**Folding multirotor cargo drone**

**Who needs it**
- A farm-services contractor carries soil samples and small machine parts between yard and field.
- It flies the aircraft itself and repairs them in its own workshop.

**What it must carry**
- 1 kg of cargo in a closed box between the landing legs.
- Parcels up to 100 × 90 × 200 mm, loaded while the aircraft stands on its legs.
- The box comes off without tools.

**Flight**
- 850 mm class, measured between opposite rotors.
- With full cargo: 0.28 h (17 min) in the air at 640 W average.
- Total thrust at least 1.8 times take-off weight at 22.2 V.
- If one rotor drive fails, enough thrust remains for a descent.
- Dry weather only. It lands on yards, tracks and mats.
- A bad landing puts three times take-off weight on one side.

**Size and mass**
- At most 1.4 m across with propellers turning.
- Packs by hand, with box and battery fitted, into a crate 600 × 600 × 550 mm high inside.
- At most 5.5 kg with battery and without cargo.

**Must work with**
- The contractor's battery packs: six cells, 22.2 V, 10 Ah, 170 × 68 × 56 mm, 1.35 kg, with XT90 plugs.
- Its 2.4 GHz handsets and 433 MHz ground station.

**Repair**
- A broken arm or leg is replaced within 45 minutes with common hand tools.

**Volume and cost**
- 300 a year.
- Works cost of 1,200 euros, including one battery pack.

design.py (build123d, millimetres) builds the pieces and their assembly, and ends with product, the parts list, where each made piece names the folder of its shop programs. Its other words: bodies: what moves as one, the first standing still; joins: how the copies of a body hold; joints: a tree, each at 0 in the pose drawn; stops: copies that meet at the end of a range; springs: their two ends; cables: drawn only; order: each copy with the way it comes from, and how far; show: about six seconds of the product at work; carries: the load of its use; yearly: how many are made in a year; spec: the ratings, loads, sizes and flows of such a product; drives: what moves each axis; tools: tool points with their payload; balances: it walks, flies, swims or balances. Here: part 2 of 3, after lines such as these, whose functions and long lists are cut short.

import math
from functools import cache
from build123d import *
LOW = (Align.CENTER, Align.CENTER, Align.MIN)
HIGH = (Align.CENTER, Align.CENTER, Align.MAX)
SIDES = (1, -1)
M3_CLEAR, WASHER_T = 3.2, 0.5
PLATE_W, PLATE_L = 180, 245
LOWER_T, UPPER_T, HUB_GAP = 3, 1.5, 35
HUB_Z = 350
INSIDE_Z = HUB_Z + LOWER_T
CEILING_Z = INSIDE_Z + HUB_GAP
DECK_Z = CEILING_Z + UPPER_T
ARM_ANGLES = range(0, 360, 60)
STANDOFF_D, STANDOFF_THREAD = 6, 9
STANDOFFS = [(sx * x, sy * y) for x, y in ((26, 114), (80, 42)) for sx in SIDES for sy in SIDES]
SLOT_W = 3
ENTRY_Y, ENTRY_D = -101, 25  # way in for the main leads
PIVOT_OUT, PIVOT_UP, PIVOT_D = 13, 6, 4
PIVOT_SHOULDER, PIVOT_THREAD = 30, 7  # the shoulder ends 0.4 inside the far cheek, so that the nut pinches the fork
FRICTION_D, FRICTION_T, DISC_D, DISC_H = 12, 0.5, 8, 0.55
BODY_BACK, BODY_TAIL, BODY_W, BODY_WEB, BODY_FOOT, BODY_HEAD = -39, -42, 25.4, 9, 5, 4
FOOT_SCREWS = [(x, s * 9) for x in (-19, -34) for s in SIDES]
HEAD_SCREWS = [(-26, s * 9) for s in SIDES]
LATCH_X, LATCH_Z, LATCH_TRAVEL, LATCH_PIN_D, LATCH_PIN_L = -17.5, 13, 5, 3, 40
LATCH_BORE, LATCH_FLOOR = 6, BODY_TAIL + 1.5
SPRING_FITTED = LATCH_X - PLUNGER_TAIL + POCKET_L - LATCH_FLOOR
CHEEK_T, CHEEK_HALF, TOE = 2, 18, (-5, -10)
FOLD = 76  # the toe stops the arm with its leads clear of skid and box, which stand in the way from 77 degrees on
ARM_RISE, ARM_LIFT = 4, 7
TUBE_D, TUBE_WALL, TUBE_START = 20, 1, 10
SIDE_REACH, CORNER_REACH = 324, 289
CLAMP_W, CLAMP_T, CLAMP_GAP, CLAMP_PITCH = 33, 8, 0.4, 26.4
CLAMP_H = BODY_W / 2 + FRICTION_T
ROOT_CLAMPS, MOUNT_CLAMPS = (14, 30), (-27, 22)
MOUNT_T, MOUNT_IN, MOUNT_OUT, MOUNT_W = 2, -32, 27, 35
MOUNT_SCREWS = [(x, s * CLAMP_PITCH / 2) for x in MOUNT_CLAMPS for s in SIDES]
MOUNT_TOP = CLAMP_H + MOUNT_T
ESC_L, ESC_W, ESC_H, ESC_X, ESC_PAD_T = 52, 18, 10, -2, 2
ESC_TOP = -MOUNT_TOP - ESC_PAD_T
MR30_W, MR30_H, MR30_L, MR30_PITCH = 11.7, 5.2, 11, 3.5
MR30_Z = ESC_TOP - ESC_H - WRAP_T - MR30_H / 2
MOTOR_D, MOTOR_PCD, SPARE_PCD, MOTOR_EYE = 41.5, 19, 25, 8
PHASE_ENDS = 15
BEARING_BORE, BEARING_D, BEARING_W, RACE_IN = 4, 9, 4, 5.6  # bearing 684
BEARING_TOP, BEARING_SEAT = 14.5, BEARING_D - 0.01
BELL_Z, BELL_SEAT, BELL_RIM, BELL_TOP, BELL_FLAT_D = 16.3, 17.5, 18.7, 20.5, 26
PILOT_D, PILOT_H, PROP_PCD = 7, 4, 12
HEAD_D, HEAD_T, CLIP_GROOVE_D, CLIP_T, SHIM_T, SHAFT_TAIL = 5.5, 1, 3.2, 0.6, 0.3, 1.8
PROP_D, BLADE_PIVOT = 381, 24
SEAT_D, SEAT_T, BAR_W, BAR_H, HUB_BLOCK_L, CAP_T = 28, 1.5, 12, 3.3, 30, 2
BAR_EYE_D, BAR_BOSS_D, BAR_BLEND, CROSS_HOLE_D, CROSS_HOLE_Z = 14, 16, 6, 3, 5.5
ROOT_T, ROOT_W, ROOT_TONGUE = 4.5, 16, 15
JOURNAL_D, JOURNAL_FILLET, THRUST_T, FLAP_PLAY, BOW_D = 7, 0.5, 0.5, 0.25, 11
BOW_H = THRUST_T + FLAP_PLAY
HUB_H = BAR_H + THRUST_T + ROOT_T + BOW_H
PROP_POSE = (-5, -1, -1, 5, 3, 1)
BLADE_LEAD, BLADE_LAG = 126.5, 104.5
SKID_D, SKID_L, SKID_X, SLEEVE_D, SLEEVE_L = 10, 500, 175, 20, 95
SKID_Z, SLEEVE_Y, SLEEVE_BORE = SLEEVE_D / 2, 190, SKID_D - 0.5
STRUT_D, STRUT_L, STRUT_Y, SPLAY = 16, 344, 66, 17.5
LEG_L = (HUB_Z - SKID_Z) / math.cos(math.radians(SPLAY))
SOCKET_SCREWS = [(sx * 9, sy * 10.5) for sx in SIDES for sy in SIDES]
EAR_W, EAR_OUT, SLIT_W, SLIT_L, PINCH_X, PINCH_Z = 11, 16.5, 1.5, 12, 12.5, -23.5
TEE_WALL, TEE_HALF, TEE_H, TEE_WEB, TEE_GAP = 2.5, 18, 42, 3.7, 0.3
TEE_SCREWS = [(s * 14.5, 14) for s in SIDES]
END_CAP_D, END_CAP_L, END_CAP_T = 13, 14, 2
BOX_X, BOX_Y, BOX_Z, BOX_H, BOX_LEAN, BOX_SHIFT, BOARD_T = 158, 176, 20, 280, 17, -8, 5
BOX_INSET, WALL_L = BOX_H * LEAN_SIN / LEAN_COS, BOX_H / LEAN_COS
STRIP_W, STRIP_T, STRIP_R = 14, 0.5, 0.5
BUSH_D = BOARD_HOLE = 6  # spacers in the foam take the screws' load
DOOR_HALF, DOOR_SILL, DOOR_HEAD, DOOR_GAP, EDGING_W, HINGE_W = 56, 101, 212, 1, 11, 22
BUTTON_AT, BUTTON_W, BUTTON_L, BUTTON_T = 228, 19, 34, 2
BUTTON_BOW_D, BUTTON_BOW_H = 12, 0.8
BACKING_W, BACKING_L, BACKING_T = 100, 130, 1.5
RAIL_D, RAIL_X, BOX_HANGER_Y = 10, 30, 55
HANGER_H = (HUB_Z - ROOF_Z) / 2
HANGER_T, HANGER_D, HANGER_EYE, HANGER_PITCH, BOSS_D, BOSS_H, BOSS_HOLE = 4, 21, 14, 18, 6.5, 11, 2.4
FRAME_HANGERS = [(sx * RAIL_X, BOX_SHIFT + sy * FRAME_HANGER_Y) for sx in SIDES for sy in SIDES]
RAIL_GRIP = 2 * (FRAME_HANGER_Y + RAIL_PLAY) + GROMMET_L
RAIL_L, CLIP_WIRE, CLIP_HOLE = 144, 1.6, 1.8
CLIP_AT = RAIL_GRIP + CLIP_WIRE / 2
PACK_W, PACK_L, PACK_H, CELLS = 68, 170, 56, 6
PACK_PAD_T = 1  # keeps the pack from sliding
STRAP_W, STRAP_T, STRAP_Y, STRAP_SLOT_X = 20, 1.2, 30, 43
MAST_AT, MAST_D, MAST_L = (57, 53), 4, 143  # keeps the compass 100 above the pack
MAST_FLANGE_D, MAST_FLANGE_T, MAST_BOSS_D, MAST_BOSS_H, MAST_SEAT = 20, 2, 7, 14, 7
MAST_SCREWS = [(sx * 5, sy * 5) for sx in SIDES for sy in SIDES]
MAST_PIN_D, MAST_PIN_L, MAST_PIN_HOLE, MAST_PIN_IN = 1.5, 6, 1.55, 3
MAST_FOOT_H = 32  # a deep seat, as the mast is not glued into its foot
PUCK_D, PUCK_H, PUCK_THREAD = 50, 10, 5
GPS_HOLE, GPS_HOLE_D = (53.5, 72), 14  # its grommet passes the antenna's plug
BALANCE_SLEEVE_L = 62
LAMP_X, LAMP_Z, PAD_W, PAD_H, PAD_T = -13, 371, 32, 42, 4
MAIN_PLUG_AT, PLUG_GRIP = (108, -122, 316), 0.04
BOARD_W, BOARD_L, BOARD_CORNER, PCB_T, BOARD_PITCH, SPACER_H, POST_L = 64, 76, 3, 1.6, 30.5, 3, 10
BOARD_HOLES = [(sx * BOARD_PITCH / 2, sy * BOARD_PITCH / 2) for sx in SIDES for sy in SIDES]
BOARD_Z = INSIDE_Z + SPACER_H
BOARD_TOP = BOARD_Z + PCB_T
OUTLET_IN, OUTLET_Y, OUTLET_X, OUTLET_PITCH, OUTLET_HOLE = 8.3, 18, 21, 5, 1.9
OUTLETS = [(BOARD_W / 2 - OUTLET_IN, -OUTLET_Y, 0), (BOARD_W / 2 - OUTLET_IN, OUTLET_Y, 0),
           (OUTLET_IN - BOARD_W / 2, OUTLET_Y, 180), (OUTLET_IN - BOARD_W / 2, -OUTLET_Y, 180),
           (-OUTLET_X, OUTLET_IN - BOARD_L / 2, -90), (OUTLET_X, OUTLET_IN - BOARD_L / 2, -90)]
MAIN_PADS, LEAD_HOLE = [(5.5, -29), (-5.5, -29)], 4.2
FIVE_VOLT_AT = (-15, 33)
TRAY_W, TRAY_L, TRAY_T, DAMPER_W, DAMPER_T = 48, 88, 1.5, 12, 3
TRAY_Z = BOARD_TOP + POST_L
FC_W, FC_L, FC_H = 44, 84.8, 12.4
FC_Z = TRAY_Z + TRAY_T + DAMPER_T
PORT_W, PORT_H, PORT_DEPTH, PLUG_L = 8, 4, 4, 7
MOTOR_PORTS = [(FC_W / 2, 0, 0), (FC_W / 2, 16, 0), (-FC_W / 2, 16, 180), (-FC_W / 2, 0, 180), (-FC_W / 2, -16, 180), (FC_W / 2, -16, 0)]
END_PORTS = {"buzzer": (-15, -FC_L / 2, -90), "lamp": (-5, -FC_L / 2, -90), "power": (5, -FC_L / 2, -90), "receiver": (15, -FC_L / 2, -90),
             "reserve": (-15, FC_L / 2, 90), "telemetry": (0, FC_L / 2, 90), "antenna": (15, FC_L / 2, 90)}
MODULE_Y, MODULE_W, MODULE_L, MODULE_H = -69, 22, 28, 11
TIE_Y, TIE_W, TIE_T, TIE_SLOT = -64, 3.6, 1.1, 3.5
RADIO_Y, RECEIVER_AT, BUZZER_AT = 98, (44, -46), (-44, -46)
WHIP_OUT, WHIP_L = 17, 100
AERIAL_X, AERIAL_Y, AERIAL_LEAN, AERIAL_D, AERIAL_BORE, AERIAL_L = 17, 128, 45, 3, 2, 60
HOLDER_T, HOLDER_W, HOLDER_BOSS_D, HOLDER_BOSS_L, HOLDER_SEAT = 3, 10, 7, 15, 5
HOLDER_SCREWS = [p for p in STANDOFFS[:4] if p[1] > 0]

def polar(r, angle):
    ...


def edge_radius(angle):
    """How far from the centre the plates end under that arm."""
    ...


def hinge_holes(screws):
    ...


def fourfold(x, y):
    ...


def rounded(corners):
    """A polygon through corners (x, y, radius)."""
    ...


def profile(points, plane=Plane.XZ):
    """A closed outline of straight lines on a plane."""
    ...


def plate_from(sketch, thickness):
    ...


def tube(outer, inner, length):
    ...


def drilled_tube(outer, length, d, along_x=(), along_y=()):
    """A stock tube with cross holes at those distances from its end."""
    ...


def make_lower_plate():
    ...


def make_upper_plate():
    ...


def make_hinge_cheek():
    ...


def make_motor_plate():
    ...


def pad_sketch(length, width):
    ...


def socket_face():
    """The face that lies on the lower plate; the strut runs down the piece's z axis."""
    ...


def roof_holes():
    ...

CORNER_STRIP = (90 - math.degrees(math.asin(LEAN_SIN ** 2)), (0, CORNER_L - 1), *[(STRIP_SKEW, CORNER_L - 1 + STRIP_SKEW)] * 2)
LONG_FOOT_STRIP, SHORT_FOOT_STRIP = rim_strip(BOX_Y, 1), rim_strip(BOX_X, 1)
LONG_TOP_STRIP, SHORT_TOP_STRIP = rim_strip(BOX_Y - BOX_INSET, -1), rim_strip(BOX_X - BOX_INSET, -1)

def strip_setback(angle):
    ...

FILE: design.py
def edge_strip(angle, fold, flat, folded):
    """The box's edge is the x axis; the flat leg lies under z = 0 toward -y, and the other folds up."""
    back = strip_setback(angle)
    with BuildPart() as strip:
        extrude(profile([(fold[0], -back), (flat[0], -STRIP_W), (flat[1], -STRIP_W), (fold[1], -back)], Plane.XY), STRIP_T, dir=(0, 0, -1))
        revolve(profile([(fold[0], 0), (fold[1], 0), (fold[1], -STRIP_T), (fold[0], -STRIP_T)], Plane.XZ.offset(back)), Axis((0, -back, STRIP_R), (1, 0, 0)), angle)
        leg = Plane.XY.rotated((angle, 0, 0))
        extrude(profile([(fold[0], back), (fold[1], back), (folded[1], STRIP_W), (folded[0], STRIP_W)], leg), STRIP_T, dir=-leg.z_dir)
    return strip.part


@cache
def make_corner_strip():
    return edge_strip(*CORNER_STRIP)


@cache
def make_long_foot_strip():
    return edge_strip(*LONG_FOOT_STRIP)


@cache
def make_short_foot_strip():
    return edge_strip(*SHORT_FOOT_STRIP)


@cache
def make_long_top_strip():
    return edge_strip(*LONG_TOP_STRIP)


@cache
def make_short_top_strip():
    return edge_strip(*SHORT_TOP_STRIP)


# ---- Pack, mast, lamp and electronics

@cache
def make_battery():
    with BuildPart() as pack:
        Box(PACK_W, PACK_L, PACK_H, align=LOW)
        fillet(pack.edges(), 3)
        with BuildSketch(Plane.XZ):  # the wrap sinks in between the cells
            with Locations([(s * (PACK_W / 2 + 1.4), k * PACK_H / CELLS) for s in SIDES for k in range(1, CELLS)]):
                Circle(2)
        extrude(amount=PACK_L / 2 - 6, both=True, mode=Mode.SUBTRACT)
    return pack.part


@cache
def make_battery_strap():
    """Drawn tight over the pack, down through two slots and across under the deck; z = 0 is the deck."""
    def loop(out):
        x, low, shoulder, top = STRAP_SLOT_X - SLOT_W / 2 + out, -UPPER_T - out, PACK_W / 2 - 0.3 + out, PACK_PAD_T + PACK_H - 0.1 + out
        return rounded([(x, low, 0.2 + out), (x, 2, 0), (shoulder, top, 3 + out), (-shoulder, top, 3 + out), (-x, 2, 0), (-x, low, 0.2 + out)])
    lean = math.degrees(math.atan2(STRAP_SLOT_X - (SLOT_W + PACK_W) / 2, PACK_H))
    buckle = Plane((-38, 0, 32), x_dir=(0, -1, 0), z_dir=(-polar(1, lean)[0], 0, polar(1, lean)[1]))
    with BuildPart() as strap:
        with BuildSketch(Plane.XZ):
            add(loop(STRAP_T))
            add(loop(0), mode=Mode.SUBTRACT)
        extrude(amount=STRAP_W / 2, both=True)
        with BuildSketch(buckle):
            RectangleRounded(STRAP_W + 7, 15, 3)
        extrude(amount=1.8, both=True)
        with BuildSketch(buckle):
            RectangleRounded(STRAP_W - 1, 6, 1)
        extrude(amount=3, both=True, mode=Mode.SUBTRACT)
    return strap.part


@cache
def make_balance_plug():
    with BuildPart() as plug:
        Box(22, 7, 22)
        fillet(plug.edges().filter_by(Axis.Y), 1.5)
        with Locations((11, 0, 0)):
            with Locations([(0, 0, 2.5 * k) for k in range(-3, 4)]):  # JST XH, 7 poles at 2.5
                Box(6, 1.4, 1.4, mode=Mode.SUBTRACT)
    return plug.part


@cache
def make_balance_sleeve():
    with BuildPart() as sleeve:
        with BuildSketch(Plane.YZ.offset(-11)):
            SlotOverall(14, 4.4, rotation=90)
            SlotOverall(11.8, 1.6, rotation=90, mode=Mode.SUBTRACT)
        extrude(amount=-BALANCE_SLEEVE_L)
    return sleeve.part


@cache
def make_main_socket():
    """XT90 on the pack's leads, mouth down."""
    with BuildPart() as socket:
        with BuildSketch():
            RectangleRounded(21, 10.5, 3)
        extrude(amount=21)
        with BuildSketch():
            RectangleRounded(18.6 + PLUG_GRIP, 8.2 + PLUG_GRIP, 2)
        extrude(amount=-10)
        with Locations([(0, s * 5.25, z) for s in SIDES for z in (4, 7, 10)]):
            Box(13, 0.8, 1, mode=Mode.SUBTRACT)
    return socket.part


@cache
def make_main_plug():
    with BuildPart() as plug:
        with BuildSketch():
            RectangleRounded(21, 10.5, 3)
        extrude(amount=-21)
        with BuildSketch():
            RectangleRounded(18.6, 8.2, 2)
        extrude(amount=-10, mode=Mode.SUBTRACT)
        with Locations([(0, s * 5.25, z) for s in SIDES for z in (-12, -15, -18)]):
            Box(13, 0.8, 1, mode=Mode.SUBTRACT)
    return plug.part


def mast_holes():
    return [MAST_PIN_IN, MAST_L - MAST_PIN_IN]


@cache
def make_mast():
    return drilled_tube(MAST_D, MAST_L, MAST_PIN_HOLE, mast_holes())


@cache
def mast_socket(boss_h):
    """Four screws at each end, a clip across the mast at its foot and a pin at its head fix the heading of the compass.
    The clip also fits with the mast turned half round, so paint marks on mast and foot must line up."""
    boss, bore = MAST_BOSS_D / 2, MAST_D / 2 + 0.05
    with BuildPart() as flange:
        revolve(profile([(0, 0), (MAST_FLANGE_D / 2, 0), (MAST_FLANGE_D / 2, MAST_FLANGE_T), (boss, MAST_FLANGE_T), (boss, boss_h - 0.5),
                         (boss - 0.5, boss_h), (bore, boss_h), (bore, MAST_SEAT), (0, MAST_SEAT)]), Axis.Z)
        with Locations(MAST_SCREWS):
            Cylinder(M3_CLEAR / 2, MAST_FLANGE_T, align=LOW, mode=Mode.SUBTRACT)
        with Locations((0, 0, MAST_SEAT + MAST_PIN_IN)):
            Cylinder(MAST_PIN_HOLE / 2, 2 * MAST_BOSS_D, rotation=(0, 90, 0), mode=Mode.SUBTRACT)
    return flange.part


@cache
def make_mast_flange():
    return mast_socket(MAST_BOSS_H)


@cache
def make_mast_foot():
    return mast_socket(MAST_FOOT_H)


@cache
def make_mast_clip():
    """A small R-clip through foot and mast, pulled by hand to take the mast off for the crate."""
    with BuildPart() as clip:
        with BuildLine() as wire:
            FilletPolyline((-8, 0), (15, 0), (15, 6), (10, 6), (4.8, 1.9), (0, 5), (-4.8, 1.9), (-8, 4.7), radius=2.2)
        with BuildSketch(Plane.YZ.offset(-8)):
            Circle(MAST_PIN_D / 2)
        sweep(path=wire.line)
    return clip.part


@cache
def make_antenna():
    with BuildPart() as puck:
        with BuildSketch(Plane.XZ):
            with BuildLine():
                Polyline((0, PUCK_H), (0, 0), (PUCK_D / 2 - 3, 0))
                ThreePointArc((PUCK_D / 2 - 3, 0), (PUCK_D / 2, 3), (PUCK_D / 2 - 2.4, 6))
                RadiusArc((PUCK_D / 2 - 2.4, 6), (0, PUCK_H), -66)
            make_face()
        revolve(axis=Axis.Z)
        with Locations(MAST_SCREWS):
            Cylinder(1.5, PUCK_THREAD, align=LOW, mode=Mode.SUBTRACT)
    return puck.part


@cache
def make_lamp_holder():
    """Its back lies on the edges of both plates; its lug goes over a standoff and is clamped between them."""
    x, behind = -STANDOFFS[0][0] - LAMP_X, PLATE_L / 2 - STANDOFFS[0][1]
    with BuildPart() as holder:
        with BuildSketch():
            RectangleRounded(PAD_W, PAD_H, 3)
            Circle(5, mode=Mode.SUBTRACT)  # for the lamp's lead and plug
        extrude(amount=PAD_T)
        with BuildSketch(Plane.XZ.offset(LAMP_Z - INSIDE_Z)):
            with Locations((x + 1.5, -behind / 2)):
                Rectangle(7, behind)
            with Locations((x, -behind)):
                Circle(STANDOFF_D / 2 + 2)
                Circle(STANDOFF_D / 2 + 0.25, mode=Mode.SUBTRACT)
        extrude(amount=-HUB_GAP)
    return holder.part


def battery_pad_sketch():
    return pad_sketch(PACK_W - 8, PACK_L - 20)


@cache
def make_battery_pad():
    return plate_from(battery_pad_sketch(), PACK_PAD_T)


@cache
def make_status_lamp():
    with BuildPart() as lamp:
        with BuildSketch():
            RectangleRounded(25, 25, 2.5)
        extrude(amount=7)
        chamfer(lamp.edges().group_by(Axis.Z)[-1], 1)
        with Locations((0, 0, 7)):
            Cylinder(2.5, 1.2, align=LOW)
    return lamp.part


@cache
def make_power_board():
    with BuildPart() as board:
        with BuildSketch():
            RectangleRounded(BOARD_W, BOARD_L, BOARD_CORNER)
            with Locations(BOARD_HOLES):
                Circle(M3_CLEAR / 2, mode=Mode.SUBTRACT)
            with Locations(MAIN_PADS):
                Circle(LEAD_HOLE / 2, mode=Mode.SUBTRACT)
            with Locations([Pos(x, y) * Rot(0, 0, angle) for x, y, angle in OUTLETS]):
                with GridLocations(0, OUTLET_PITCH, 1, 2):
                    Circle(OUTLET_HOLE / 2, mode=Mode.SUBTRACT)
        extrude(amount=PCB_T)
    return board.part


@cache
def make_outlet():
    """XT30PW-F: origin between its pins, mouth toward +x."""
    with BuildPart() as outlet:
        with Locations((OUTLET_IN, 0, 0)):
            Box(OUTLET_IN + 2, 10, 5.2, align=(Align.MAX, Align.CENTER, Align.MIN))
        with Locations((5, 0, 0)):
            Box(4, 13, 2, align=LOW)
        with BuildSketch(Plane.YZ.offset(OUTLET_IN)):
            with Locations((0, 2.6)):
                add(xt30_key(PLUG_GRIP / 2))
        extrude(amount=6)
    return outlet.part


def xt30_key(over=0):
    w, h = 4.4 + over, 1.9 + over
    return rounded([(-w, -h, 0), (w, -h, 1.6), (w, h, 1.6), (-w, h, 0)])


@cache
def make_supply_plug():
    with BuildPart() as plug:
        with BuildSketch(Plane.YZ.offset(OUTLET_IN)):
            with Locations((0, 2.6)):
                RectangleRounded(10.2, 5.2, 0.8)
        extrude(amount=13)
        with BuildSketch(Plane.YZ.offset(OUTLET_IN)):
            with Locations((0, 2.6)):
                add(xt30_key())
        extrude(amount=6, mode=Mode.SUBTRACT)
    return plug.part


def tray_sketch():
    with BuildSketch() as tray:
        RectangleRounded(TRAY_W, TRAY_L, 4)
        with Locations(BOARD_HOLES):
            Circle(M3_CLEAR / 2, mode=Mode.SUBTRACT)
        SlotOverall(64, 16, rotation=90, mode=Mode.SUBTRACT)
    return tray.sketch


@cache
def make_controller_tray():
    return plate_from(tray_sketch(), TRAY_T)


def damper_sketch():
    return pad_sketch(DAMPER_W, DAMPER_W)


@cache
def make_damper():
    return plate_from(damper_sketch(), DAMPER_T)


def port_place(x, y, angle):
    return Pos(x, y, FC_H / 2) * Rot(0, 0, angle)


@cache
def make_flight_controller():
    with BuildPart() as case:
        with BuildSketch():
            RectangleRounded(FC_W, FC_L, 2)
        extrude(amount=FC_H)
        chamfer(case.edges().group_by(Axis.Z)[-1], 1.5)
        with Locations([port_place(*p) for p in MOTOR_PORTS + list(END_PORTS.values())]):
            Box(2 * PORT_DEPTH, PORT_W, PORT_H, mode=Mode.SUBTRACT)
    return case.part


@cache
def make_signal_plug():
    with BuildPart() as plug:
        with Locations((PLUG_L / 2 - PORT_DEPTH, 0, 0)):
            Box(PLUG_L, PORT_W + PLUG_GRIP, PORT_H + PLUG_GRIP)
        with Locations((1.8, 0, PORT_H / 2)):
            Box(2.4, 3, 1, align=LOW)
    return plug.part


def cased(width, length, height):
    with BuildPart() as case:
        with BuildSketch():
            RectangleRounded(width, length, 2)
        extrude(amount=height)
        chamfer(case.edges().group_by(Axis.Z)[-1], 1)
    return case.part


@cache
def make_power_module():
    return cased(MODULE_W, MODULE_L, MODULE_H)


@cache
def make_cable_tie():
    """Round the power module and through the lower plate: it takes a pull on the main leads."""
    with BuildPart() as tie:
        with BuildSketch(Plane.XZ):
            with Locations((0, (MODULE_H - LOWER_T) / 2)):
                RectangleRounded(MODULE_W + 2 * TIE_T, MODULE_H + LOWER_T + 2 * TIE_T, TIE_T)
                Rectangle(MODULE_W, MODULE_H + LOWER_T, mode=Mode.SUBTRACT)
        extrude(amount=TIE_W / 2, both=True)
        with Locations((-6, 0, MODULE_H)):
            Box(5, 6, 4.5, align=LOW)
    return tie.part


@cache
def make_receiver():
    return cased(18, 30, 9)


@cache
def make_telemetry_radio():
    """Its whip hangs upright from an SMA elbow, beyond the plate's edge."""
    with BuildPart() as radio:
        add(cased(26, 42, 11))
        with Locations(Plane((0, 21, 6), z_dir=(0, 1, 0))):
            Cylinder(3.2, WHIP_OUT, align=LOW)
        with Locations((0, 21 + WHIP_OUT, 11)):
            Cone(2.5, 4.5, WHIP_L, align=HIGH)
        fillet(radio.edges().sort_by(Axis.Z)[0], 2)
    return radio.part


def aerial_frame(side):
    """z runs down and outward along an aerial; the two stand square to each other."""
    return Pos(side * AERIAL_X, AERIAL_Y, 0) * Rot(0, side * (180 - AERIAL_LEAN), 0)


@cache
def make_aerial_holder():
    """It lies under the lower plate, on the screws of the rear standoffs."""
    x, y = HOLDER_SCREWS[0]
    with BuildPart() as holder:
        with BuildSketch():
            with Locations((0, y)):
                SlotOverall(2 * x + HOLDER_W, HOLDER_W)
            with Locations([(s * (AERIAL_X + 1.5), (y + AERIAL_Y + 4) / 2) for s in SIDES]):
                RectangleRounded(HOLDER_W, AERIAL_Y + 4 - y, 2)
            with Locations(HOLDER_SCREWS):
                Circle(M3_CLEAR / 2 + 0.1, mode=Mode.SUBTRACT)
        extrude(amount=-HOLDER_T)
        with Locations([aerial_frame(s) for s in SIDES]):
            Cylinder(HOLDER_BOSS_D / 2, HOLDER_BOSS_L, align=LOW)
            Cylinder(AERIAL_BORE / 2, 2 * HOLDER_BOSS_L, mode=Mode.SUBTRACT)
            with Locations((0, 0, HOLDER_SEAT)):
                Cylinder(AERIAL_D / 2 + 0.1, HOLDER_BOSS_L, align=LOW, mode=Mode.SUBTRACT)
    return holder.part


@cache
def make_aerial_tube():
    with BuildPart() as sheath:
        Cylinder(AERIAL_D / 2, AERIAL_L, align=LOW)
        fillet(sheath.edges().sort_by(Axis.Z)[-1], 1)
        Cylinder(AERIAL_BORE / 2, AERIAL_L - 2, align=LOW, mode=Mode.SUBTRACT)
    return sheath.part


@cache
def make_buzzer():
    with BuildPart() as buzzer:
        Cylinder(9, 8, align=LOW)
        with Locations((0, 0, 8)):
            Hole(1.2, 3)
    return buzzer.part


# ---- Standard parts. Every screw that goes into a tapped hole gets medium thread locker; the others have lock nuts or cut their own thread

@cache
def make_button_screw(d, length):
    head, high = {3: (5.7, 1.65), 2.5: (4.7, 1.4)}[d]
    with BuildPart() as screw:
        with BuildSketch(Plane.XZ):
            with BuildLine():
                Polyline((0.4 * d, high), (0, high), (0, -length), (d / 2 - 0.35, -length), (d / 2, 0.35 - length), (d / 2, 0), (head / 2, 0), (head / 2, 0.25))
                RadiusArc((head / 2, 0.25), (0.4 * d, high), -d)
            make_face()
        revolve(axis=Axis.Z)
        with BuildSketch(Plane.XY.offset(high)):
            RegularPolygon(d / 3, 6, major_radius=False)
        extrude(amount=-1, mode=Mode.SUBTRACT)
    return screw.part


def socket_headed(shank, head, high, key):
    with BuildPart() as screw:
        revolve(profile([*shank, (head / 2, 0), (head / 2, high - 0.3), (head / 2 - 0.3, high), (0, high)]), Axis.Z)
        with BuildSketch(Plane.XY.offset(high)):
            RegularPolygon(key / 2, 6, major_radius=False)
        extrude(amount=-0.55 * high, mode=Mode.SUBTRACT)
    return screw.part


@cache
def make_cap_screw(length):
    return socket_headed([(0, -length), (1.15, -length), (1.5, 0.35 - length), (1.5, 0)], 5.5, 3, 2.5)


@cache
def make_pivot_screw():
    grip, tip, r = PIVOT_SHOULDER, PIVOT_SHOULDER + PIVOT_THREAD, PIVOT_D / 2
    return socket_headed([(0, -tip), (1.15, -tip), (1.5, 0.35 - tip), (1.5, -grip), (r - 0.3, -grip), (r, 0.3 - grip), (r, 0)], 7, 3, 2.5)


@cache
def make_friction_washer():
    return tube(FRICTION_D, PIVOT_D + 0.2, FRICTION_T)


@cache
def make_pivot_spring():
    """A disc spring, drawn as the room that it fills. It pinches the cheeks on their friction washers with 350 N:
    0.9 N m of drag against 0.7 of the arm's weight, so that the arm stays where it is put."""
    return tube(DISC_D, M3_CLEAR, DISC_H)


@cache
def make_tapping_screw(length):
    with BuildPart() as screw:
        revolve(profile([(0, -length), (0.3, -length), (1.45, 2.3 - length), (1.45, 0), (2.75, 0), (2.75, 1.4), (1.8, 2.4), (0, 2.4)]), Axis.Z)
        with Locations((0, 0, 2.4)):
            Box(3, 0.6, 2.4, mode=Mode.SUBTRACT)
            Box(0.6, 3, 2.4, mode=Mode.SUBTRACT)
    return screw.part


@cache
def make_lock_nut():
    with BuildPart() as nut:
        with BuildSketch():
            RegularPolygon(2.75, 6, major_radius=False)
        extrude(amount=2.4)
        revolve(profile([(0, 2.4), (2.6, 2.4), (2.6, 3.5), (2.2, 4), (0, 4)]), Axis.Z)
        Cylinder(1.5, 4, align=LOW, mode=Mode.SUBTRACT)
    return nut.part


@cache
def make_washer():
    return tube(7, M3_CLEAR, WASHER_T)


@cache
def make_button_spring():
    """A bowed washer, drawn as the room that it fills. It presses with 42 N, so that the button turns at 2.5 N on its tip and stays where it is put."""
    return tube(BUTTON_BOW_D, M3_CLEAR, BUTTON_BOW_H)


@cache
def make_thrust_washer():
    return tube(BAR_EYE_D, JOURNAL_D + 2 * JOURNAL_FILLET, THRUST_T)


@cache
def make_flap_ring():
    """It lies round the blade's spring, and takes the flap of the root after 0.25 mm: room for the moulded root and the washers to scatter and swell."""
    return tube(BAR_EYE_D, BOW_D + 0.2, THRUST_T)


@cache
def make_blade_spring():
    """A bowed washer, drawn as the room that it fills. It presses with 4.3 N, at 480 MPa and at 960 when the root lies on its flap ring:
    the blade stays where it is put, and swings out when spun."""
    return tube(BOW_D, JOURNAL_D + 0.3, BOW_H)


@cache
def make_nylon_spacer(length):
    return tube(BUSH_D, M3_CLEAR, length)


@cache
def make_board_post():
    with BuildPart() as post:
        with BuildSketch():
            RegularPolygon(2.75, 6, major_radius=False)
            Circle(1.5, mode=Mode.SUBTRACT)
        extrude(amount=POST_L)
    return post.part


@cache
def make_dowel(d, length):
    with BuildPart() as pin:
        Cylinder(d / 2, length, align=LOW)
        chamfer(pin.edges().filter_by(GeomType.CIRCLE), d / 10)
    return pin.part


@cache
def make_inner_ring():
    return tube(RACE_IN, BEARING_BORE, BEARING_W)


@cache
def make_outer_ring():
    return tube(BEARING_D, RACE_IN + 0.2, BEARING_W)


@cache
def make_shaft_clip():
    with BuildPart() as clip:
        with BuildSketch():
            Circle(3.5)
            Circle(CLIP_GROOVE_D / 2, mode=Mode.SUBTRACT)
            Polygon((0, -1.3), (4, -1.5), (4, 1.5), (0, 1.3), align=None, mode=Mode.SUBTRACT)
        extrude(amount=CLIP_T)
    return clip.part


# ---- Where each copy sits, what it moves with, how it is held, and the order of assembly

PLACES, BODIES, JOINS, JOINTS, STOPS, SPRINGS, DRIVES, ORDER = {}, {"frame": []}, [], [], [], [], [], []
WORLD, FLIP = Pos(), Rot(180, 0, 0)
UP, DOWN, OUT = (0, 0, 1), (0, 0, -1), (1, 0, 0)


def put(piece, place, body="frame"):
    PLACES.setdefault(piece, []).append(place)
    BODIES.setdefault(body, []).append(name := f"{piece}-{len(PLACES[piece])}")
    return name


def spot(frame, x=0, y=0, z=0):
    return [round(v, 3) for v in (frame * Pos(x, y, z)).position]


def way(frame, direction):
    return [round(v, 6) for v in ((frame * Pos(*direction)).position - frame.position).normalized()]


def step(copies, frame, direction, travel):
    return {"put": [copies] if isinstance(copies, str) else list(copies), "from": way(frame, direction), "travel": travel}


def group(name, first, *steps):
    ORDER.append({"group": name, "steps": [{"put": [first]}, *steps]})
    return "@" + name


def join(how, copy, *others):
    JOINS.extend([copy, other, how] for other in others)


def joint(name, kind, on, frame, axis, **more):
    JOINTS.append({"name": name, "type": kind, "on": on, "moves": name, "at": spot(frame), "axis": way(frame, axis), **more})


def facing(side):
    """Turns a piece's z axis toward +y or -y."""
    return Rot(-90 * side, 0, 0)


def hinge_frame(angle):
    return Rot(0, 0, angle) * Pos(edge_radius(angle) + PIVOT_OUT, 0, INSIDE_Z + PIVOT_UP)


def arm_frame(angle):
    return hinge_frame(angle) * Rot(0, -ARM_RISE, 0) * Pos(0, 0, ARM_LIFT)


def mount_frame(angle):
    return arm_frame(angle) * Pos(CORNER_REACH if angle % 180 else SIDE_REACH, 0, 0)


def lead_side(angle):
    """The side of the hinge on which the supply lead loops and the screw heads lie."""
    return 1 if 90 < angle < 270 else -1


def fit_hinge(n, angle):
    hinge, latch = hinge_frame(angle), f"latch {n}"
    along = Rot(0, 90, 0)
    body = put("Hinge body", hinge)
    spring = put("Latch spring", hinge * Pos(LATCH_FLOOR, 0, LATCH_Z) * along)
    plunger = put("Latch plunger", hinge * Pos(LATCH_X, 0, LATCH_Z) * along, latch)
    pin = put("Latch pin", hinge * Pos(LATCH_X, -LATCH_PIN_L / 2, LATCH_Z) * facing(1), latch)
    join("press", pin, plunger)
    joint(latch, "slide", "frame", hinge * Pos(LATCH_X, 0, LATCH_Z), (-1, 0, 0), range=[0, LATCH_TRAVEL])
    STOPS.append({"joint": latch, "at": LATCH_TRAVEL, "between": [pin, body]})
    SPRINGS.append({"copy": spring, "from": ["frame", spot(hinge, LATCH_FLOOR, 0, LATCH_Z)], "to": [latch, spot(hinge, LATCH_FLOOR + SPRING_FITTED, 0, LATCH_Z)]})
    built = group(f"hinge {n}", body, step(spring, hinge, OUT, 35), step(plunger, hinge, OUT, 30), step(pin, hinge, (0, 1, 0), 40))
    ORDER.append(step(built, WORLD, UP, 20))
    return pin


def fit_motor(n, angle):
    motor, arm, rotor = mount_frame(angle) * Pos(0, 0, MOUNT_TOP), f"arm {n}", f"rotor {n}"
    turning = motor * Rot(0, 0, 90 + PROP_POSE[n - 1])
    base, stator, spacer = put("Motor base", motor, arm), put("Stator", motor, arm), put("Bearing spacer", motor * Pos(0, 0, BEARING_W), arm)
    bell, shaft, ring = put("Motor bell", turning, rotor), put("Motor shaft", turning, rotor), put("Magnet ring", turning, rotor)
    shim, clip = put("Shaft shim", turning * Pos(0, 0, -SHIM_T), rotor), put("Shaft clip", turning * Pos(0, 0, -SHIM_T - CLIP_T), rotor)
    upper, lower = [[put("Bearing outer ring", motor * Pos(0, 0, z), arm), put("Bearing inner ring", turning * Pos(0, 0, z), rotor)] for z in (BEARING_TOP - BEARING_W, 0)]
    plate = put("Motor plate", motor * Pos(0, 0, -MOUNT_T), arm)
    screws = [put("Button screw M3x6", motor * Pos(*polar(MOTOR_PCD / 2, a), -MOUNT_T) * FLIP, arm) for a in range(45, 360, 90)]
    join("press", base, upper[0], lower[0])
    join("press", shaft, bell)
    join("press", shaft, upper[1], lower[1])
    join("glue", stator, base)
    join("glue", ring, bell)
    joint(rotor, "hinge", arm, motor, UP)
    # The motor's own ratings. On 22.2 V its propeller turns 7,300 rpm, takes 0.38 N m and gives 20 N; on a charged pack 8,160 rpm, 0.48 N m and 25 N.
    DRIVES.append({"joint": rotor, "by": [stator, ring], "rated": 0.22, "peak": 0.5, "speed": 8400 * 6, "brake": False})
    unit = [base, stator, spacer, *upper, *lower, bell, shaft, ring, shim, clip]
    return group(f"motor {n}", plate, step(unit, motor, UP, 10), step(screws, motor, DOWN, 10))


def fit_arm(n, angle, pin):
    hinge, root, mount, arm, side = hinge_frame(angle), arm_frame(angle), mount_frame(angle), f"arm {n}", lead_side(angle)
    boom = put("Corner arm tube" if angle % 180 else "Side arm tube", root * Pos(TUBE_START, 0, 0) * Rot(0, 90, 0), arm)
    near, far = [[put("Clamp half", root * Pos(x, 0, 0) * facing(s), arm) for x in ROOT_CLAMPS] for s in (side, -side)]
    cheeks = [put("Hinge cheek", hinge * Pos(0, s * (CLAMP_H + CHEEK_T / 2) + CHEEK_T / 2, 0) * facing(-1), arm) for s in (side, -side)]
    through = [root * Pos(x, 0, s * CLAMP_PITCH / 2) for x in ROOT_CLAMPS for s in SIDES]
    root_screws = [put("Cap screw M3x35", p * facing(side) * Pos(0, 0, MOUNT_TOP), arm) for p in through]
    root_nuts = [put("Lock nut", p * facing(-side) * Pos(0, 0, MOUNT_TOP), arm) for p in through]
    pivot = put("Pivot screw", hinge * facing(side) * Pos(0, 0, MOUNT_TOP), arm)
    washers = [put("Friction washer", hinge * facing(s) * Pos(0, 0, BODY_W / 2), arm) for s in (side, -side)]
    disc, pivot_nut = put("Pivot spring", hinge * facing(-side) * Pos(0, 0, MOUNT_TOP), arm), put("Lock nut", hinge * facing(-side) * Pos(0, 0, MOUNT_TOP + DISC_H), arm)
    over, under = [[put("Clamp half", mount * Pos(x, 0, 0) * turn, arm) for x in MOUNT_CLAMPS] for turn in (WORLD, FLIP)]
    plate = put("Under plate", mount * Pos(0, 0, -MOUNT_TOP), arm)
    mount_screws = [put("Cap screw M3x35", mount * Pos(x, y, MOUNT_TOP), arm) for x, y in MOUNT_SCREWS]
    mount_nuts = [put("Lock nut", mount * Pos(x, y, -MOUNT_TOP) * FLIP, arm) for x, y in MOUNT_SCREWS]
    pad, controller = put("Controller pad", mount * Pos(ESC_X, 0, ESC_TOP), arm), put("Speed controller", mount * Pos(ESC_X, 0, ESC_TOP), arm)
    wrap = put("Tape wrap", mount * Pos(ESC_X, 0, 0), arm)
    mated = mount * Pos(ESC_X, 0, MR30_Z)
    socket, plug = put("Motor socket", mated, arm), put("Motor plug", mated, arm)
    bushes = [put("Tube bush", root * Pos(TUBE_START, 0, 0) * Rot(0, -90, 0), arm), put("Tube bush", mount * Pos(MOUNT_OUT, 0, 0) * Rot(0, 90, 0), arm)]
    join("glue", pad, plate, controller)  # the foam is sticky on both faces
    join("glue", wrap, controller, socket)  # a last turn of the tape goes over the mated plugs
    join("press", plug, socket)  # sprung contacts
    join("press", boom, *bushes)
    joint(arm, "hinge", "frame", hinge, (0, 1, 0), range=[0, FOLD], after={f"latch {n}": LATCH_TRAVEL}, holds_by=[pin, cheeks[0]])
    STOPS.extend({"joint": arm, "at": end, "between": [cheeks[0], "Lower plate-1"]} for end in (0, FOLD))
    STOPS.append({"joint": f"latch {n}", "at": 0, "between": [pin, cheeks[0]]})
    motor, across, back = fit_motor(n, angle), (0, side, 0), (0, -side, 0)
    # The pivot screw lines up the cheeks first. The tube with its clamps then goes in between them, and is bolted with both heels on the plate.
    fork = group(f"fork {n}", pivot, step(cheeks[0], hinge, back, 40), step(washers[0], hinge, back, 40))
    built = group(f"whole arm {n}", boom, step(bushes[0], root, (-1, 0, 0), 12), step(bushes[1], root, OUT, 12), step(near, root, across, 15), step(far, root, back, 15),
                  step(under, root, DOWN, 15), step(over, root, UP, 15), step(plate, root, DOWN, 10), step(motor, root, UP, 10),
                  step(mount_screws, root, UP, 40), step(mount_nuts, root, DOWN, 10),
                  step(pad, root, DOWN, 10), step(controller, root, DOWN, 10), {"put": [wrap], "in_place": "wound"}, step(socket, root, DOWN, 8), step(plug, root, OUT, 8))
    ORDER.extend([step(fork, hinge, across, 40), *[step(copy, hinge, back, 15) for copy in (washers[1], cheeks[1], disc, pivot_nut)],
                  step(built, root, OUT, 40), step(root_screws, root, across, 40), step(root_nuts, root, back, 10)])


def fit_propeller(n, angle):
    rotor, clockwise = f"rotor {n}", n % 2
    colour, hand = ("Red", "Clockwise") if clockwise else ("Black", "Anticlockwise")
    seat = mount_frame(angle) * Pos(0, 0, MOUNT_TOP + BELL_TOP + SEAT_T) * Rot(0, 0, 90 + PROP_POSE[n - 1])
    disc = put("Red hub seat" if clockwise else "Bright hub seat", seat * Pos(0, 0, -SEAT_T), rotor)
    hub, cap = put(f"{colour} propeller hub", seat, rotor), put(f"{colour} hub cap", seat * Pos(0, 0, HUB_H), rotor)
    pivots = [seat * Rot(0, 0, a) * Pos(BLADE_PIVOT, 0, 0) for a in (0, 180)]
    lower, upper, rings = [[put(name, p * Pos(0, 0, z), rotor) for p in pivots]
                           for name, z in (("Thrust washer", BAR_H), ("Blade spring", HUB_H - BOW_H), ("Flap ring", HUB_H - BOW_H))]
    blades = []
    for letter, pivot, washer in zip("ab", pivots, upper):
        name, place = f"blade {n}{letter}", pivot * Pos(0, 0, BAR_H + THRUST_T + ROOT_T / 2)
        blades.append(put(f"{hand} blade", place, name))
        joint(name, "hinge", rotor, place, UP, range=[-BLADE_LEAD, BLADE_LAG] if clockwise else [-BLADE_LAG, BLADE_LEAD], holds_by=[washer, blades[-1]])
    screws = [put("Cap screw M3x10", p * Pos(0, 0, HUB_H + CAP_T), rotor) for p in pivots]
    screws += [put("Button screw M2.5x16", seat * Pos(s * PROP_PCD / 2, 0, HUB_H + CAP_T), rotor) for s in SIDES]
    ORDER.extend(step(copies, seat, UP, 20) for copies in (disc, hub, lower, blades, upper, rings, cap, screws))

def fit_leg(side):
    foot = Pos(side * SKID_X, 0, SKID_Z) * Rot(0, 0, 90 + 90 * side) * Rot(0, SPLAY, 0)  # x inboard, y along the skid, z up the struts
    lying = lambda y, length: foot * Pos(0, y - length / 2, 0) * facing(1)
    skid = put("Skid", lying(0, SKID_L))
    ahead = STRUT_Y + TEE_HALF + SLEEVE_L / 2 + 1 if side > 0 else SLEEVE_Y
    sleeves = [put("Skid sleeve", lying(y, SLEEVE_L)) for y in (0, -SLEEVE_Y, ahead)]
    caps = [put("Skid cap", foot * Pos(0, s * (SKID_L / 2 + END_CAP_T), 0) * facing(-s)) for s in SIDES]
    join("press", skid, *sleeves, *caps)
    steps = [step(sleeves[0], foot, (0, 1, 0), 310), step(sleeves[1], foot, (0, -1, 0), 120), step(sleeves[2], foot, (0, 1, 0), 180),
             step(caps[0], foot, (0, 1, 0), 15), step(caps[1], foot, (0, -1, 0), 15)]
    sockets, screws, pinches = [], [], []
    for y in (-STRUT_Y, STRUT_Y):
        leg = foot * Pos(0, y, 0)
        top = leg * Pos(0, 0, LEG_L)
        strut, socket = put("Strut", leg * Pos(0, 0, SKID_D / 2)), put("Leg socket", top)
        inboard, outboard = [leg * Location(Plane((0, 0, 0), x_dir=(0, s, 0), z_dir=(s, 0, 0))) for s in SIDES]
        halves = [put("Tee half", inboard), put("Tee half", outboard)]
        bolts = [put("Button screw M3x12", outboard * Pos(u, v, TEE_WEB)) for u, v in TEE_SCREWS]
        nuts = [put("Lock nut", inboard * Pos(u, v, TEE_WEB)) for u, v in TEE_SCREWS]
        sockets.append(socket)
        pinches.append(put("Cap screw M3x10", top * Pos(PINCH_X, EAR_W / 2, PINCH_Z) * facing(1)))
        screws += [put("Button screw M3x8", top * Location(socket_face()) * Pos(u, v, LOWER_T)) for u, v in SOCKET_SCREWS]
        join("clamp", strut, socket, *halves)
        steps += [step(halves[0], inboard, UP, 15), step(strut, outboard, UP, 20), step(halves[1], outboard, UP, 15), step(bolts, outboard, UP, 15), step(nuts, inboard, UP, 12)]
    built = group("right leg" if side > 0 else "left leg", skid, *steps)
    # The plate sets the sockets, and the skid's holes set the tees; the struts go in to the sockets' floors, and are pinched last.
    ORDER.extend([step(sockets, WORLD, DOWN, 10), step(screws, WORLD, UP, 12), step(built, foot, DOWN, 30), step(pinches, foot, (0, 1, 0), 15)])


def fit_hanger(x, y, turn):
    place = Pos(x, y, HUB_Z - HANGER_H) * turn
    hanger, grommet = put("Rail hanger", place), put("Grommet", place)
    join("snap", grommet, hanger)
    return group(hanger.lower(), hanger, step(grommet, place, UP, 10))


def wall_frame(angle):
    """x along the wall's lower edge, y up its slope, z out of its outer face."""
    return Pos(0, BOX_SHIFT, BOX_Z) * Rot(0, 0, angle) * Pos(0, -(BOX_X if angle % 180 else BOX_Y), 0) * Rot(90 - BOX_LEAN, 0, 0)


def fit_box():
    box, front, sunk = Pos(0, BOX_SHIFT, BOX_Z), wall_frame(0), Pos(0, 0, -BOARD_T)
    floor, roof = put("Box floor", box), put("Box roof", box * Pos(0, 0, BOX_H) * sunk)
    backing = put("Backing plate", box * Pos(0, 0, BOX_H - BACKING_T) * sunk)
    hangers = [fit_hanger(x, y + BOX_SHIFT, facing(1)) for x, y in fourfold(RAIL_X, BOX_HANGER_Y)]
    screws = [put("Tapping screw 2.9x13", box * Pos(x, y, BOX_H - BACKING_T) * sunk * FLIP) for x, y in roof_holes()]
    bushes = [put("Box spacer", box * Pos(x, y, BOX_H) * sunk) for x, y in roof_holes()]
    walls = [put(name, wall_frame(a) * sunk) for name, a in (("Front wall", 0), ("Side wall", 90), ("Back wall", 180), ("Side wall", 270))]
    tops, sides, corners, feet = [], [], [], []
    for k, angle in enumerate(range(0, 360, 90)):
        size, out, half = ("Long", BOX_X, BOX_Y) if angle % 180 else ("Short", BOX_Y, BOX_X)
        edge, wall = box * Rot(0, 0, angle + 180), wall_frame(angle)
        foot = put(f"{size} foot strip", edge * Pos(0, out, 0))
        top = put(f"{size} top strip", edge * Pos(0, out - BOX_INSET, BOX_H) * Rot(0, 180, 0))
        corner = put("Corner strip", wall * Location(Plane((half, 0, 0), x_dir=(-BOX_INSET, WALL_L, 0), z_dir=DOWN)) * Pos(0.5, 0, 0))
        join("glue", foot, floor, walls[k])
        join("glue", top, roof, walls[k])
        join("glue", corner, walls[k], walls[(k + 1) % 4])
        tops.append(step(top, WORLD, UP, 20))
        sides.append(step(walls[k], wall, (0, -1, 0), 30))
        corners.append(step(corner, edge, (-1, 1, 0), 25))
        feet.append(step(foot, edge, (0, 1, 0), 25))
    door, edging, tape = put("Door", front * sunk, "door"), put("Door edging", front, "door"), put("Door hinge", front)
    pivot = front * Pos(0, BUTTON_AT, 0)
    button = put("Turn button", pivot * Pos(0, 0, WASHER_T), "button")
    outer, bush, inner = put("Nylon washer", pivot), put("Box spacer", pivot * sunk), put("Button backing", pivot * sunk * FLIP)
    wave = put("Button spring", pivot * Pos(0, 0, WASHER_T + BUTTON_T))
    screw, nut = put("Button screw M3x16", pivot * Pos(0, 0, WASHER_T + BUTTON_T + BUTTON_BOW_H)), put("Lock nut", pivot * sunk * Pos(0, 0, -BUTTON_T) * FLIP)
    join("glue", inner, walls[0])
    join("glue", edging, door)
    join("glue", tape, walls[0], door)
    joint("button", "hinge", "frame", pivot, UP, holds_by=[wave, button])
    joint("door", "hinge", "frame", front * Pos(0, DOOR_SILL, STRIP_T / 2), OUT, range=[0, 170], after={"button": 90}, flexes=tape, holds_by=[button, edging])
    STOPS.append({"joint": "door", "at": 0, "between": [edging, walls[0]]})
    flap = group("door", door, step(edging, front, UP, 10))
    built = group("box", roof, step(bushes, WORLD, UP, 10), step(backing, WORLD, DOWN, 10), *[step(h, WORLD, UP, 10) for h in hangers], step(screws, WORLD, DOWN, 15), *tops, *sides, *corners,
                  step(flap, front, UP, 15), step(tape, front, UP, 10), step(inner, front, DOWN, 10), step(bush, front, UP, 10), step(outer, front, UP, 10),
                  step(button, front, UP, 10), step(wave, front, UP, 10), step(screw, front, UP, 20), step(nut, front, DOWN, 10), step(floor, WORLD, DOWN, 15), *feet)
    ORDER.append(step(built, WORLD, DOWN, 360))
    for side in SIDES:
        head = Pos(side * RAIL_X, BOX_SHIFT - RAIL_GRIP / 2, HUB_Z - HANGER_H) * facing(1)
        rail, knob, clip = put("Rail", head), put("Rail knob", head), put("Rail clip", head * Pos(0, 0, CLIP_AT) * Rot(0, 0, 90 + 90 * side))
        join("glue", knob, rail)
        join("snap", clip, rail)
        bolt = group(rail.lower(), rail, step(knob, head, DOWN, 15))
        ORDER.extend([step(bolt, head, DOWN, RAIL_L), step(clip, WORLD, (-side, 0, 0), 17)])


def outlet_frame(x, y, angle):
    return Pos(x, y, BOARD_TOP) * Rot(0, 0, angle)


def fit_electronics():
    spacers = [put("Nylon spacer", Pos(x, y, INSIDE_Z)) for x, y in BOARD_HOLES]
    board = put("Power board", Pos(0, 0, BOARD_Z))
    outlets = [put("Outlet", outlet_frame(*o)) for o in OUTLETS]
    posts = [put("Board post", Pos(x, y, BOARD_TOP)) for x, y in BOARD_HOLES]
    lower = [put("Button screw M3x12", Pos(x, y, HUB_Z) * FLIP) for x, y in BOARD_HOLES]
    join("solder", board, *outlets)
    built = group("board", board, step(outlets, WORLD, UP, 10))
    ORDER.extend([step(spacers, WORLD, UP, 40), step(built, WORLD, UP, 40), step(posts, WORLD, UP, 40), step(lower, WORLD, DOWN, 15)])
    for outlet, at in zip(outlets, OUTLETS):
        plug = put("Supply plug", outlet_frame(*at))
        join("press", plug, outlet)  # sprung contacts
        ORDER.append(step(plug, outlet_frame(*at), OUT, 8))
    module, tie = put("Power module", Pos(0, MODULE_Y, INSIDE_Z)), put("Cable tie", Pos(0, TIE_Y, INSIDE_Z))
    grommet = put("Main lead grommet", Pos(0, ENTRY_Y, HUB_Z + LOWER_T / 2))
    join("tie", tie, module, "Lower plate-1")
    join("snap", grommet, "Lower plate-1")
    ORDER.extend([step(module, WORLD, UP, 40), {"put": [tie], "in_place": "wound"}, step(grommet, WORLD, DOWN, 10)])
    taped = [put("Telemetry radio", Pos(0, RADIO_Y, INSIDE_Z)),
             put("Receiver", Pos(*RECEIVER_AT, INSIDE_Z)), put("Buzzer", Pos(*BUZZER_AT, INSIDE_Z))]
    join("glue", "Lower plate-1", *taped)  # double-sided tape
    tray = put("Controller tray", Pos(0, 0, TRAY_Z))
    upper = [put("Button screw M3x6", Pos(x, y, TRAY_Z + TRAY_T)) for x, y in BOARD_HOLES]
    dampers = [put("Damper", Pos(x, y, TRAY_Z + TRAY_T)) for x, y in fourfold(15, 35)]
    controller = put("Flight controller", Pos(0, 0, FC_Z))
    join("glue", tray, *dampers)
    join("glue", controller, *dampers)
    ORDER.extend(step(copies, WORLD, UP, 40) for copies in (taped, tray, upper, dampers, controller))
    for port in MOTOR_PORTS + [port for name, port in END_PORTS.items() if name != "antenna"]:
        fit_signal_plug(port)


def fit_signal_plug(port):
    place = Pos(0, 0, FC_Z) * port_place(*port)
    plug = put("Signal plug", place)
    join("press", plug, "Flight controller-1")  # sprung contacts and a latch
    ORDER.append(step(plug, place, OUT, 6))


def fit_standoffs(places):
    ORDER.append(step([put("Standoff", Pos(x, y, INSIDE_Z)) for x, y in places], WORLD, UP, 40))
    ORDER.append(step([put("Button screw M3x8", Pos(x, y, HUB_Z) * FLIP) for x, y in places if (x, y) not in HOLDER_SCREWS], WORLD, DOWN, 12))


def fit_aerials():
    under = Pos(0, 0, HUB_Z)
    holder = put("Aerial holder", under)
    screws = [put("Button screw M3x12", under * Pos(x, y, -HOLDER_T) * FLIP) for x, y in HOLDER_SCREWS]
    ORDER.extend([step(holder, WORLD, DOWN, 10), step(screws, WORLD, DOWN, 15)])
    for side in SIDES:
        sheath = put("Aerial tube", under * aerial_frame(side) * Pos(0, 0, HOLDER_SEAT))
        join("glue", sheath, holder)
        ORDER.append(step(sheath, aerial_frame(side), UP, 15))


LAMP_FRAME = Pos(LAMP_X, -PLATE_L / 2, LAMP_Z) * facing(-1)
MAIN_PLUG_FRAME = Pos(*MAIN_PLUG_AT) * Rot(0, 0, 50)
BALANCE_FRAME = Pos(53, -127, 404) * Rot(0, 0, -24) * Rot(0, 6.5, 0)
PUCK_Z = DECK_Z + 2 * MAST_SEAT + MAST_L


def fit_deck():
    deck = put("Upper plate", Pos(0, 0, CEILING_Z))
    low, high = Pos(*MAST_AT, DECK_Z), Pos(*MAST_AT, PUCK_Z) * FLIP
    foot, head = put("Mast foot", low), put("Mast flange", high)
    mast, puck = put("Mast", low * Pos(0, 0, MAST_SEAT)), put("Antenna", Pos(*MAST_AT, PUCK_Z))
    pin = put("Mast pin", high * Pos(-MAST_PIN_L / 2, 0, MAST_SEAT + MAST_PIN_IN) * Rot(0, 90, 0))
    clip = put("Mast clip", low * Pos(0, 0, MAST_SEAT + MAST_PIN_IN))
    bolts, nuts, puck_screws = [[put(name, end * Pos(x, y, z) * turn) for x, y in MAST_SCREWS] for name, end, z, turn in (
        ("Button screw M3x8", low, MAST_FLANGE_T, WORLD), ("Lock nut", low, -UPPER_T, FLIP), ("Button screw M3x6", high, MAST_FLANGE_T, WORLD))]
    screws = [put("Button screw M3x6", Pos(x, y, DECK_Z)) for x, y in hinge_holes(HEAD_SCREWS) + STANDOFFS]
    grommet = put("Antenna lead grommet", Pos(*GPS_HOLE, CEILING_Z + UPPER_T / 2))
    holder, lamp = put("Lamp holder", LAMP_FRAME), put("Status lamp", LAMP_FRAME * Pos(0, 0, PAD_T))
    join("glue", mast, head)
    join("snap", clip, foot)  # its straight leg goes through the mast, and the wavy one springs over the foot
    join("glue", pin, head)
    join("glue", lamp, holder)  # double-sided tape
    join("snap", grommet, deck)
    antenna = group("antenna", puck, step(head, WORLD, DOWN, 10), step(puck_screws, WORLD, DOWN, 10), step(mast, WORLD, DOWN, 10), step(pin, WORLD, OUT, 10))
    built = group("deck", deck, step(foot, WORLD, UP, 10), step(bolts, WORLD, UP, 12), step(nuts, WORLD, DOWN, 10), step(grommet, WORLD, UP, 10))
    fit_signal_plug(END_PORTS["antenna"])  # passed through the grommet, and seated while the hub is still open
    ORDER.extend([step(holder, WORLD, UP, 40), step(lamp, LAMP_FRAME, UP, 10), *[step(copies, WORLD, UP, 15) for copies in (built, screws)],
                  step(antenna, WORLD, UP, 30), step(clip, WORLD, OUT, 13)])


def fit_battery():
    pad, pack = put("Battery pad", Pos(0, 0, DECK_Z)), put("Battery", Pos(0, 0, DECK_Z + PACK_PAD_T))
    join("glue", pad, "Upper plate-1")
    straps = [put("Battery strap", Pos(0, s * STRAP_Y, DECK_Z)) for s in SIDES]
    balance, socket, plug = put("Balance plug", BALANCE_FRAME), put("Main socket", MAIN_PLUG_FRAME), put("Main plug", MAIN_PLUG_FRAME)
    sleeve = put("Balance sleeve", BALANCE_FRAME)
    join("glue", sleeve, balance)
    lead = group("balance lead", balance, step(sleeve, BALANCE_FRAME, (-1, 0, 0), 10))
    for strap in straps:  # threaded before the deck goes on, and opened at the buckle to change the pack
        join("tie", strap, pack, "Upper plate-1")
    join("press", plug, socket)  # sprung contacts; the pair and the balance plug hang on their leads
    ORDER.extend([step(pad, WORLD, UP, 10), step(pack, WORLD, (-0.3, 0, 1), 60), {"put": straps, "in_place": "wound"}, step(lead, WORLD, UP, 30),
                  step(plug, WORLD, OUT, 30), step(socket, WORLD, UP, 12)])


ORDER.append({"put": [put("Lower plate", Pos(0, 0, HUB_Z))]})
LATCH_PINS = [fit_hinge(n, angle) for n, angle in enumerate(ARM_ANGLES, 1)]
ORDER.append(step([put("Button screw M3x8", Pos(x, y, HUB_Z) * FLIP) for x, y in hinge_holes(FOOT_SCREWS)], WORLD, DOWN, 12))
fit_standoffs(STANDOFFS[:4])
fit_aerials()
for x, y in FRAME_HANGERS:
    ORDER.append(step(fit_hanger(x, y, facing(-1)), WORLD, DOWN, 10))
    ORDER.append(step([put("Tapping screw 2.9x9.5", Pos(x + s * HANGER_PITCH / 2, y, INSIDE_Z)) for s in SIDES], WORLD, UP, 12))
for side in SIDES:
    fit_leg(side)
fit_electronics()
for n, angle in enumerate(ARM_ANGLES, 1):
    fit_arm(n, angle, LATCH_PINS[n - 1])
fit_standoffs(STANDOFFS[4:])  # after the side arms, whose forks come in over their places
fit_deck()
fit_box()
for n, angle in enumerate(ARM_ANGLES, 1):
    fit_propeller(n, angle)
fit_battery()


# ---- Cables

JACKETS = {"black": "black rubber", "red": "#c8182c plastic", "dark red": "#4a1016 plastic", "grey": "#8d9197 plastic", "white": "#e4e4e0 plastic"}


def cable(d, colour, corners, radii=None):
    """A lead through corners (body, point), bent at each to a radius of over three diameters."""
    bodies, points = [c[0] for c in corners], [Vector(*c[1]) for c in corners]
    legs = [(b - a).normalized() for a, b in zip(points, points[1:])]
    radii, through = radii or [3.15 * d] * len(legs), [(bodies[0], points[0], legs[0])]
    for body, corner, before, after, radius in zip(bodies[1:], points[1:], legs, legs[1:], radii):
        half = math.radians(before.get_angle(after)) / 2
        back, rise = radius * math.tan(half), radius * (1 / math.cos(half) - 1)
        middle = [(body, corner + (after - before).normalized() * rise, (before + after).normalized())] if half > 0.4 else []
        through += [(body, corner - before * back, before), *middle, (body, corner + after * back, after)]
    kept = [p for k, p in enumerate(through) if k == 0 or min((p[1] - through[k - 1][1]).length, (p[1] - points[-1]).length) > 1.5]
    return {"d": d, "finish": JACKETS[colour],
            "through": [[body, [round(v, 2) for v in at], [round(v, 3) for v in along]] for body, at, along in [*kept, (bodies[-1], points[-1], legs[-1])]]}


def fixed(*points):
    return [("frame", p) for p in points]


PORT_Z, PLUG_Z = FC_Z + FC_H / 2, BOARD_TOP + 2.6


def port_end(port):
    return spot(Pos(0, 0, FC_Z) * port_place(*port), PLUG_L - PORT_DEPTH)


def abreast(points, offset):
    """The same way, so far to its left."""
    flat = [Vector(b[0] - a[0], b[1] - a[1]).normalized() for a, b in zip(points, points[1:])]
    ahead = [(a + b) / (1 + a.dot(b)) for a, b in zip([flat[0], *flat], [*flat, flat[-1]])]
    return [(x - offset * v.Y, y + offset * v.X, z) for (x, y, z), v in zip(points, ahead)]


def down_the_arm(n, angle, s, y, lane, inside):
    """From the speed controller into the tube's end, out at its root, and in a slack loop round side s of the hinge into the hub."""
    mount, root, hinge, arm = mount_frame(angle), arm_frame(angle), hinge_frame(angle), f"arm {n}"
    end, middle = ESC_X + ESC_L / 2, ESC_TOP - ESC_H / 2
    return [*[(arm, spot(mount, x, s * y, z)) for x, z in ((end, middle), (35, middle), (35, -4))],
            *[(arm, spot(root, *p)) for p in ((6, s * y, -3), (6, s * y, 22.5), (20 - lane, s * (23 + lane), 22.5))],
            *fixed(spot(hinge, 22 - lane, s * (23 + lane), -17), *abreast([spot(hinge, -PIVOT_OUT, s * 23, -2.5), *inside], -s * lane))]


def arm_cables(n, angle):
    side, mount = lead_side(angle), mount_frame(angle)
    supply_way, signal_way, outlet = {  # on the right; the left side is its mirror image
        0: ([(62, -OUTLET_Y, PLUG_Z)], [(66, 22, 372), (46, 0, PORT_Z)], (0, 3)),
        60: ([(66, 55, PLUG_Z), (60, OUTLET_Y, PLUG_Z)], [(26, 95, 366), (40, 55, PORT_Z), (40, 16, PORT_Z)], (1, 2)),
        300: ([(OUTLET_X, -86, PLUG_Z)], [(68, -66, 366), (42, -16, PORT_Z)], (5, 4))}[(180 - angle) % 360 if side > 0 else angle]
    supply_way, signal_way = [[(-side * x, y, z) for x, y, z in points] for points in (supply_way, signal_way)]
    plug = spot(outlet_frame(*OUTLETS[outlet[side > 0]]), OUTLET_IN + 13, 0, 2.6)
    phases, low, high = [], ESC_TOP - 16, MOUNT_TOP + 1.25
    for k in (-1, 0, 1):
        y = k * MR30_PITCH
        to_socket = [(ESC_X - ESC_L / 2, y, ESC_TOP - 1.3), (-35.4, y, ESC_TOP - 1.3), (-35.4, y, low), (-25, y, low), (-18, y, MR30_Z), (ESC_X - MR30_L, y, MR30_Z)]
        to_stator = [(ESC_X + MR30_L, y, MR30_Z), (37.6, y, MR30_Z), (37.6, 2.4 * k, high), (PHASE_ENDS, 2.4 * k, high)]
        phases += [cable(2.3, "black", [(f"arm {n}", spot(mount, *p)) for p in corners], radii) for corners, radii in ((to_socket, None), (to_stator, (16, 10)))]
    return [cable(2.8, "dark red", down_the_arm(n, angle, side, 3.6, 1.45, [*supply_way, plug])),
            cable(2.8, "black", down_the_arm(n, angle, side, 0.7, -1.45, [*supply_way, plug])),
            cable(1.8, "black", down_the_arm(n, angle, -side, 2.4, 0, [*signal_way, port_end(MOTOR_PORTS[n - 1])]), [7.6] * 12), *phases]


def main_cables():
    (rx, ry, top), (bx, by, _), bottom = spot(MAIN_PLUG_FRAME, -5.5, 0, 21), spot(MAIN_PLUG_FRAME, 5.5, 0, 21), MAIN_PLUG_AT[2] - 21
    front, level, inlet, outlet = -PACK_L / 2, INSIDE_Z + 6, MODULE_Y - MODULE_L / 2, MODULE_Y + MODULE_L / 2
    (minus_x, pad_y), (plus_x, _) = MAIN_PADS
    return [cable(5.5, "red", fixed((27, front, 437), (29, -104, 437), (36, -105, 397), (rx, -104, 397), (rx, ry, 356), (rx, ry, top))),
            cable(5.5, "black", fixed((6, front, 424), (9, -104, 424), (45, -97, 394), (bx, -95, 394), (bx, by, 354), (bx, by, top))),
            cable(5.5, "red", fixed((rx, ry, bottom), (rx - 1, -128, 273), (48, -129, 282), (-3, -118, 332), (-3, -96, level), (-3, inlet, level))),
            cable(5.5, "black", fixed((bx, by, bottom), (bx - 1, -120, 269), (55, -121, 278), (3.4, -116, 333), (3, -96, level), (3, inlet, level))),
            *[cable(5.5, colour, fixed((x, outlet, level), (x, -43, BOARD_TOP + 3), (x, pad_y, BOARD_TOP + 2.75))) for colour, x in (("red", plus_x), ("black", minus_x))]]


def small_cables():
    def to_port(d, name, *points):
        end = port_end(END_PORTS[name])
        return cable(d, "black", fixed(*points, (end[0], end[1] + math.copysign(12, end[1]), PORT_Z), end))
    turns = [spot(BALANCE_FRAME, -89, 0, 1.7 * k) for k in range(-3, 4)]
    balance = [cable(1.6, colour, fixed((turn[0], -PACK_L / 2, turn[2]), turn, spot(BALANCE_FRAME, -11, 0, 1.7 * k)))
               for k, turn, colour in zip(range(-3, 4), turns, ("red", "black", "grey", "black", "grey", "white", "red"))]
    aerials = [cable(1.1, "grey", fixed((38 + s, -36, INSIDE_Z + 9), (38 + s, -36, 368), (38 + s, 48, 368), (14 + s, 92 + s, 368), (6 * s, 108, 368), (6 * s, 121, 368),
                                        *[spot(Pos(0, 0, HUB_Z) * aerial_frame(s), z=z) for z in (-15.5, HOLDER_SEAT + AERIAL_L - 2)])) for s in SIDES]
    return [*balance, *aerials,
            to_port(3, "antenna", (38, 51, PUCK_Z), (38, 50, PUCK_Z - 8), (51, 68, 440), (*GPS_HOLE, 403), (*GPS_HOLE, PORT_Z), (15, GPS_HOLE[1], PORT_Z)),
            to_port(2.5, "lamp", spot(LAMP_FRAME, 0, 0, PAD_T), (LAMP_X, -100, LAMP_Z)),
            to_port(2.5, "power", (5, -76, INSIDE_Z + MODULE_H), (5, -76, PORT_Z - 1)),
            to_port(2, "receiver", (RECEIVER_AT[0], -56, INSIDE_Z + 9), (RECEIVER_AT[0], -56, PORT_Z)),
            to_port(2, "buzzer", (BUZZER_AT[0], -52, INSIDE_Z + 8), (BUZZER_AT[0], -52, PORT_Z)),
            to_port(2, "telemetry", (0, RADIO_Y - 12, INSIDE_Z + 11), (0, RADIO_Y - 12, PORT_Z - 1)),
            to_port(2, "reserve", (FIVE_VOLT_AT[0], BOARD_L / 2 - 1, PLUG_Z), (FIVE_VOLT_AT[0], 57, PLUG_Z))]


def blades_at(angle):
    return {f"blade {n}{letter}": s * angle for n in range(1, 7) for letter, s in zip("ab", SIDES)}


def all_six(name, value):
    return {f"{name} {n}": value for n in range(1, 7)}


if __name__ == "__main__":
    assembly = Compound(children=[
        *[place * make_lower_plate() for place in PLACES["Lower plate"]],  # Lower plate
        *[place * make_upper_plate() for place in PLACES["Upper plate"]],  # Upper plate
        *[place * make_hinge_cheek() for place in PLACES["Hinge cheek"]],  # Hinge cheek
        *[place * make_motor_plate() for place in PLACES["Motor plate"]],  # Motor plate
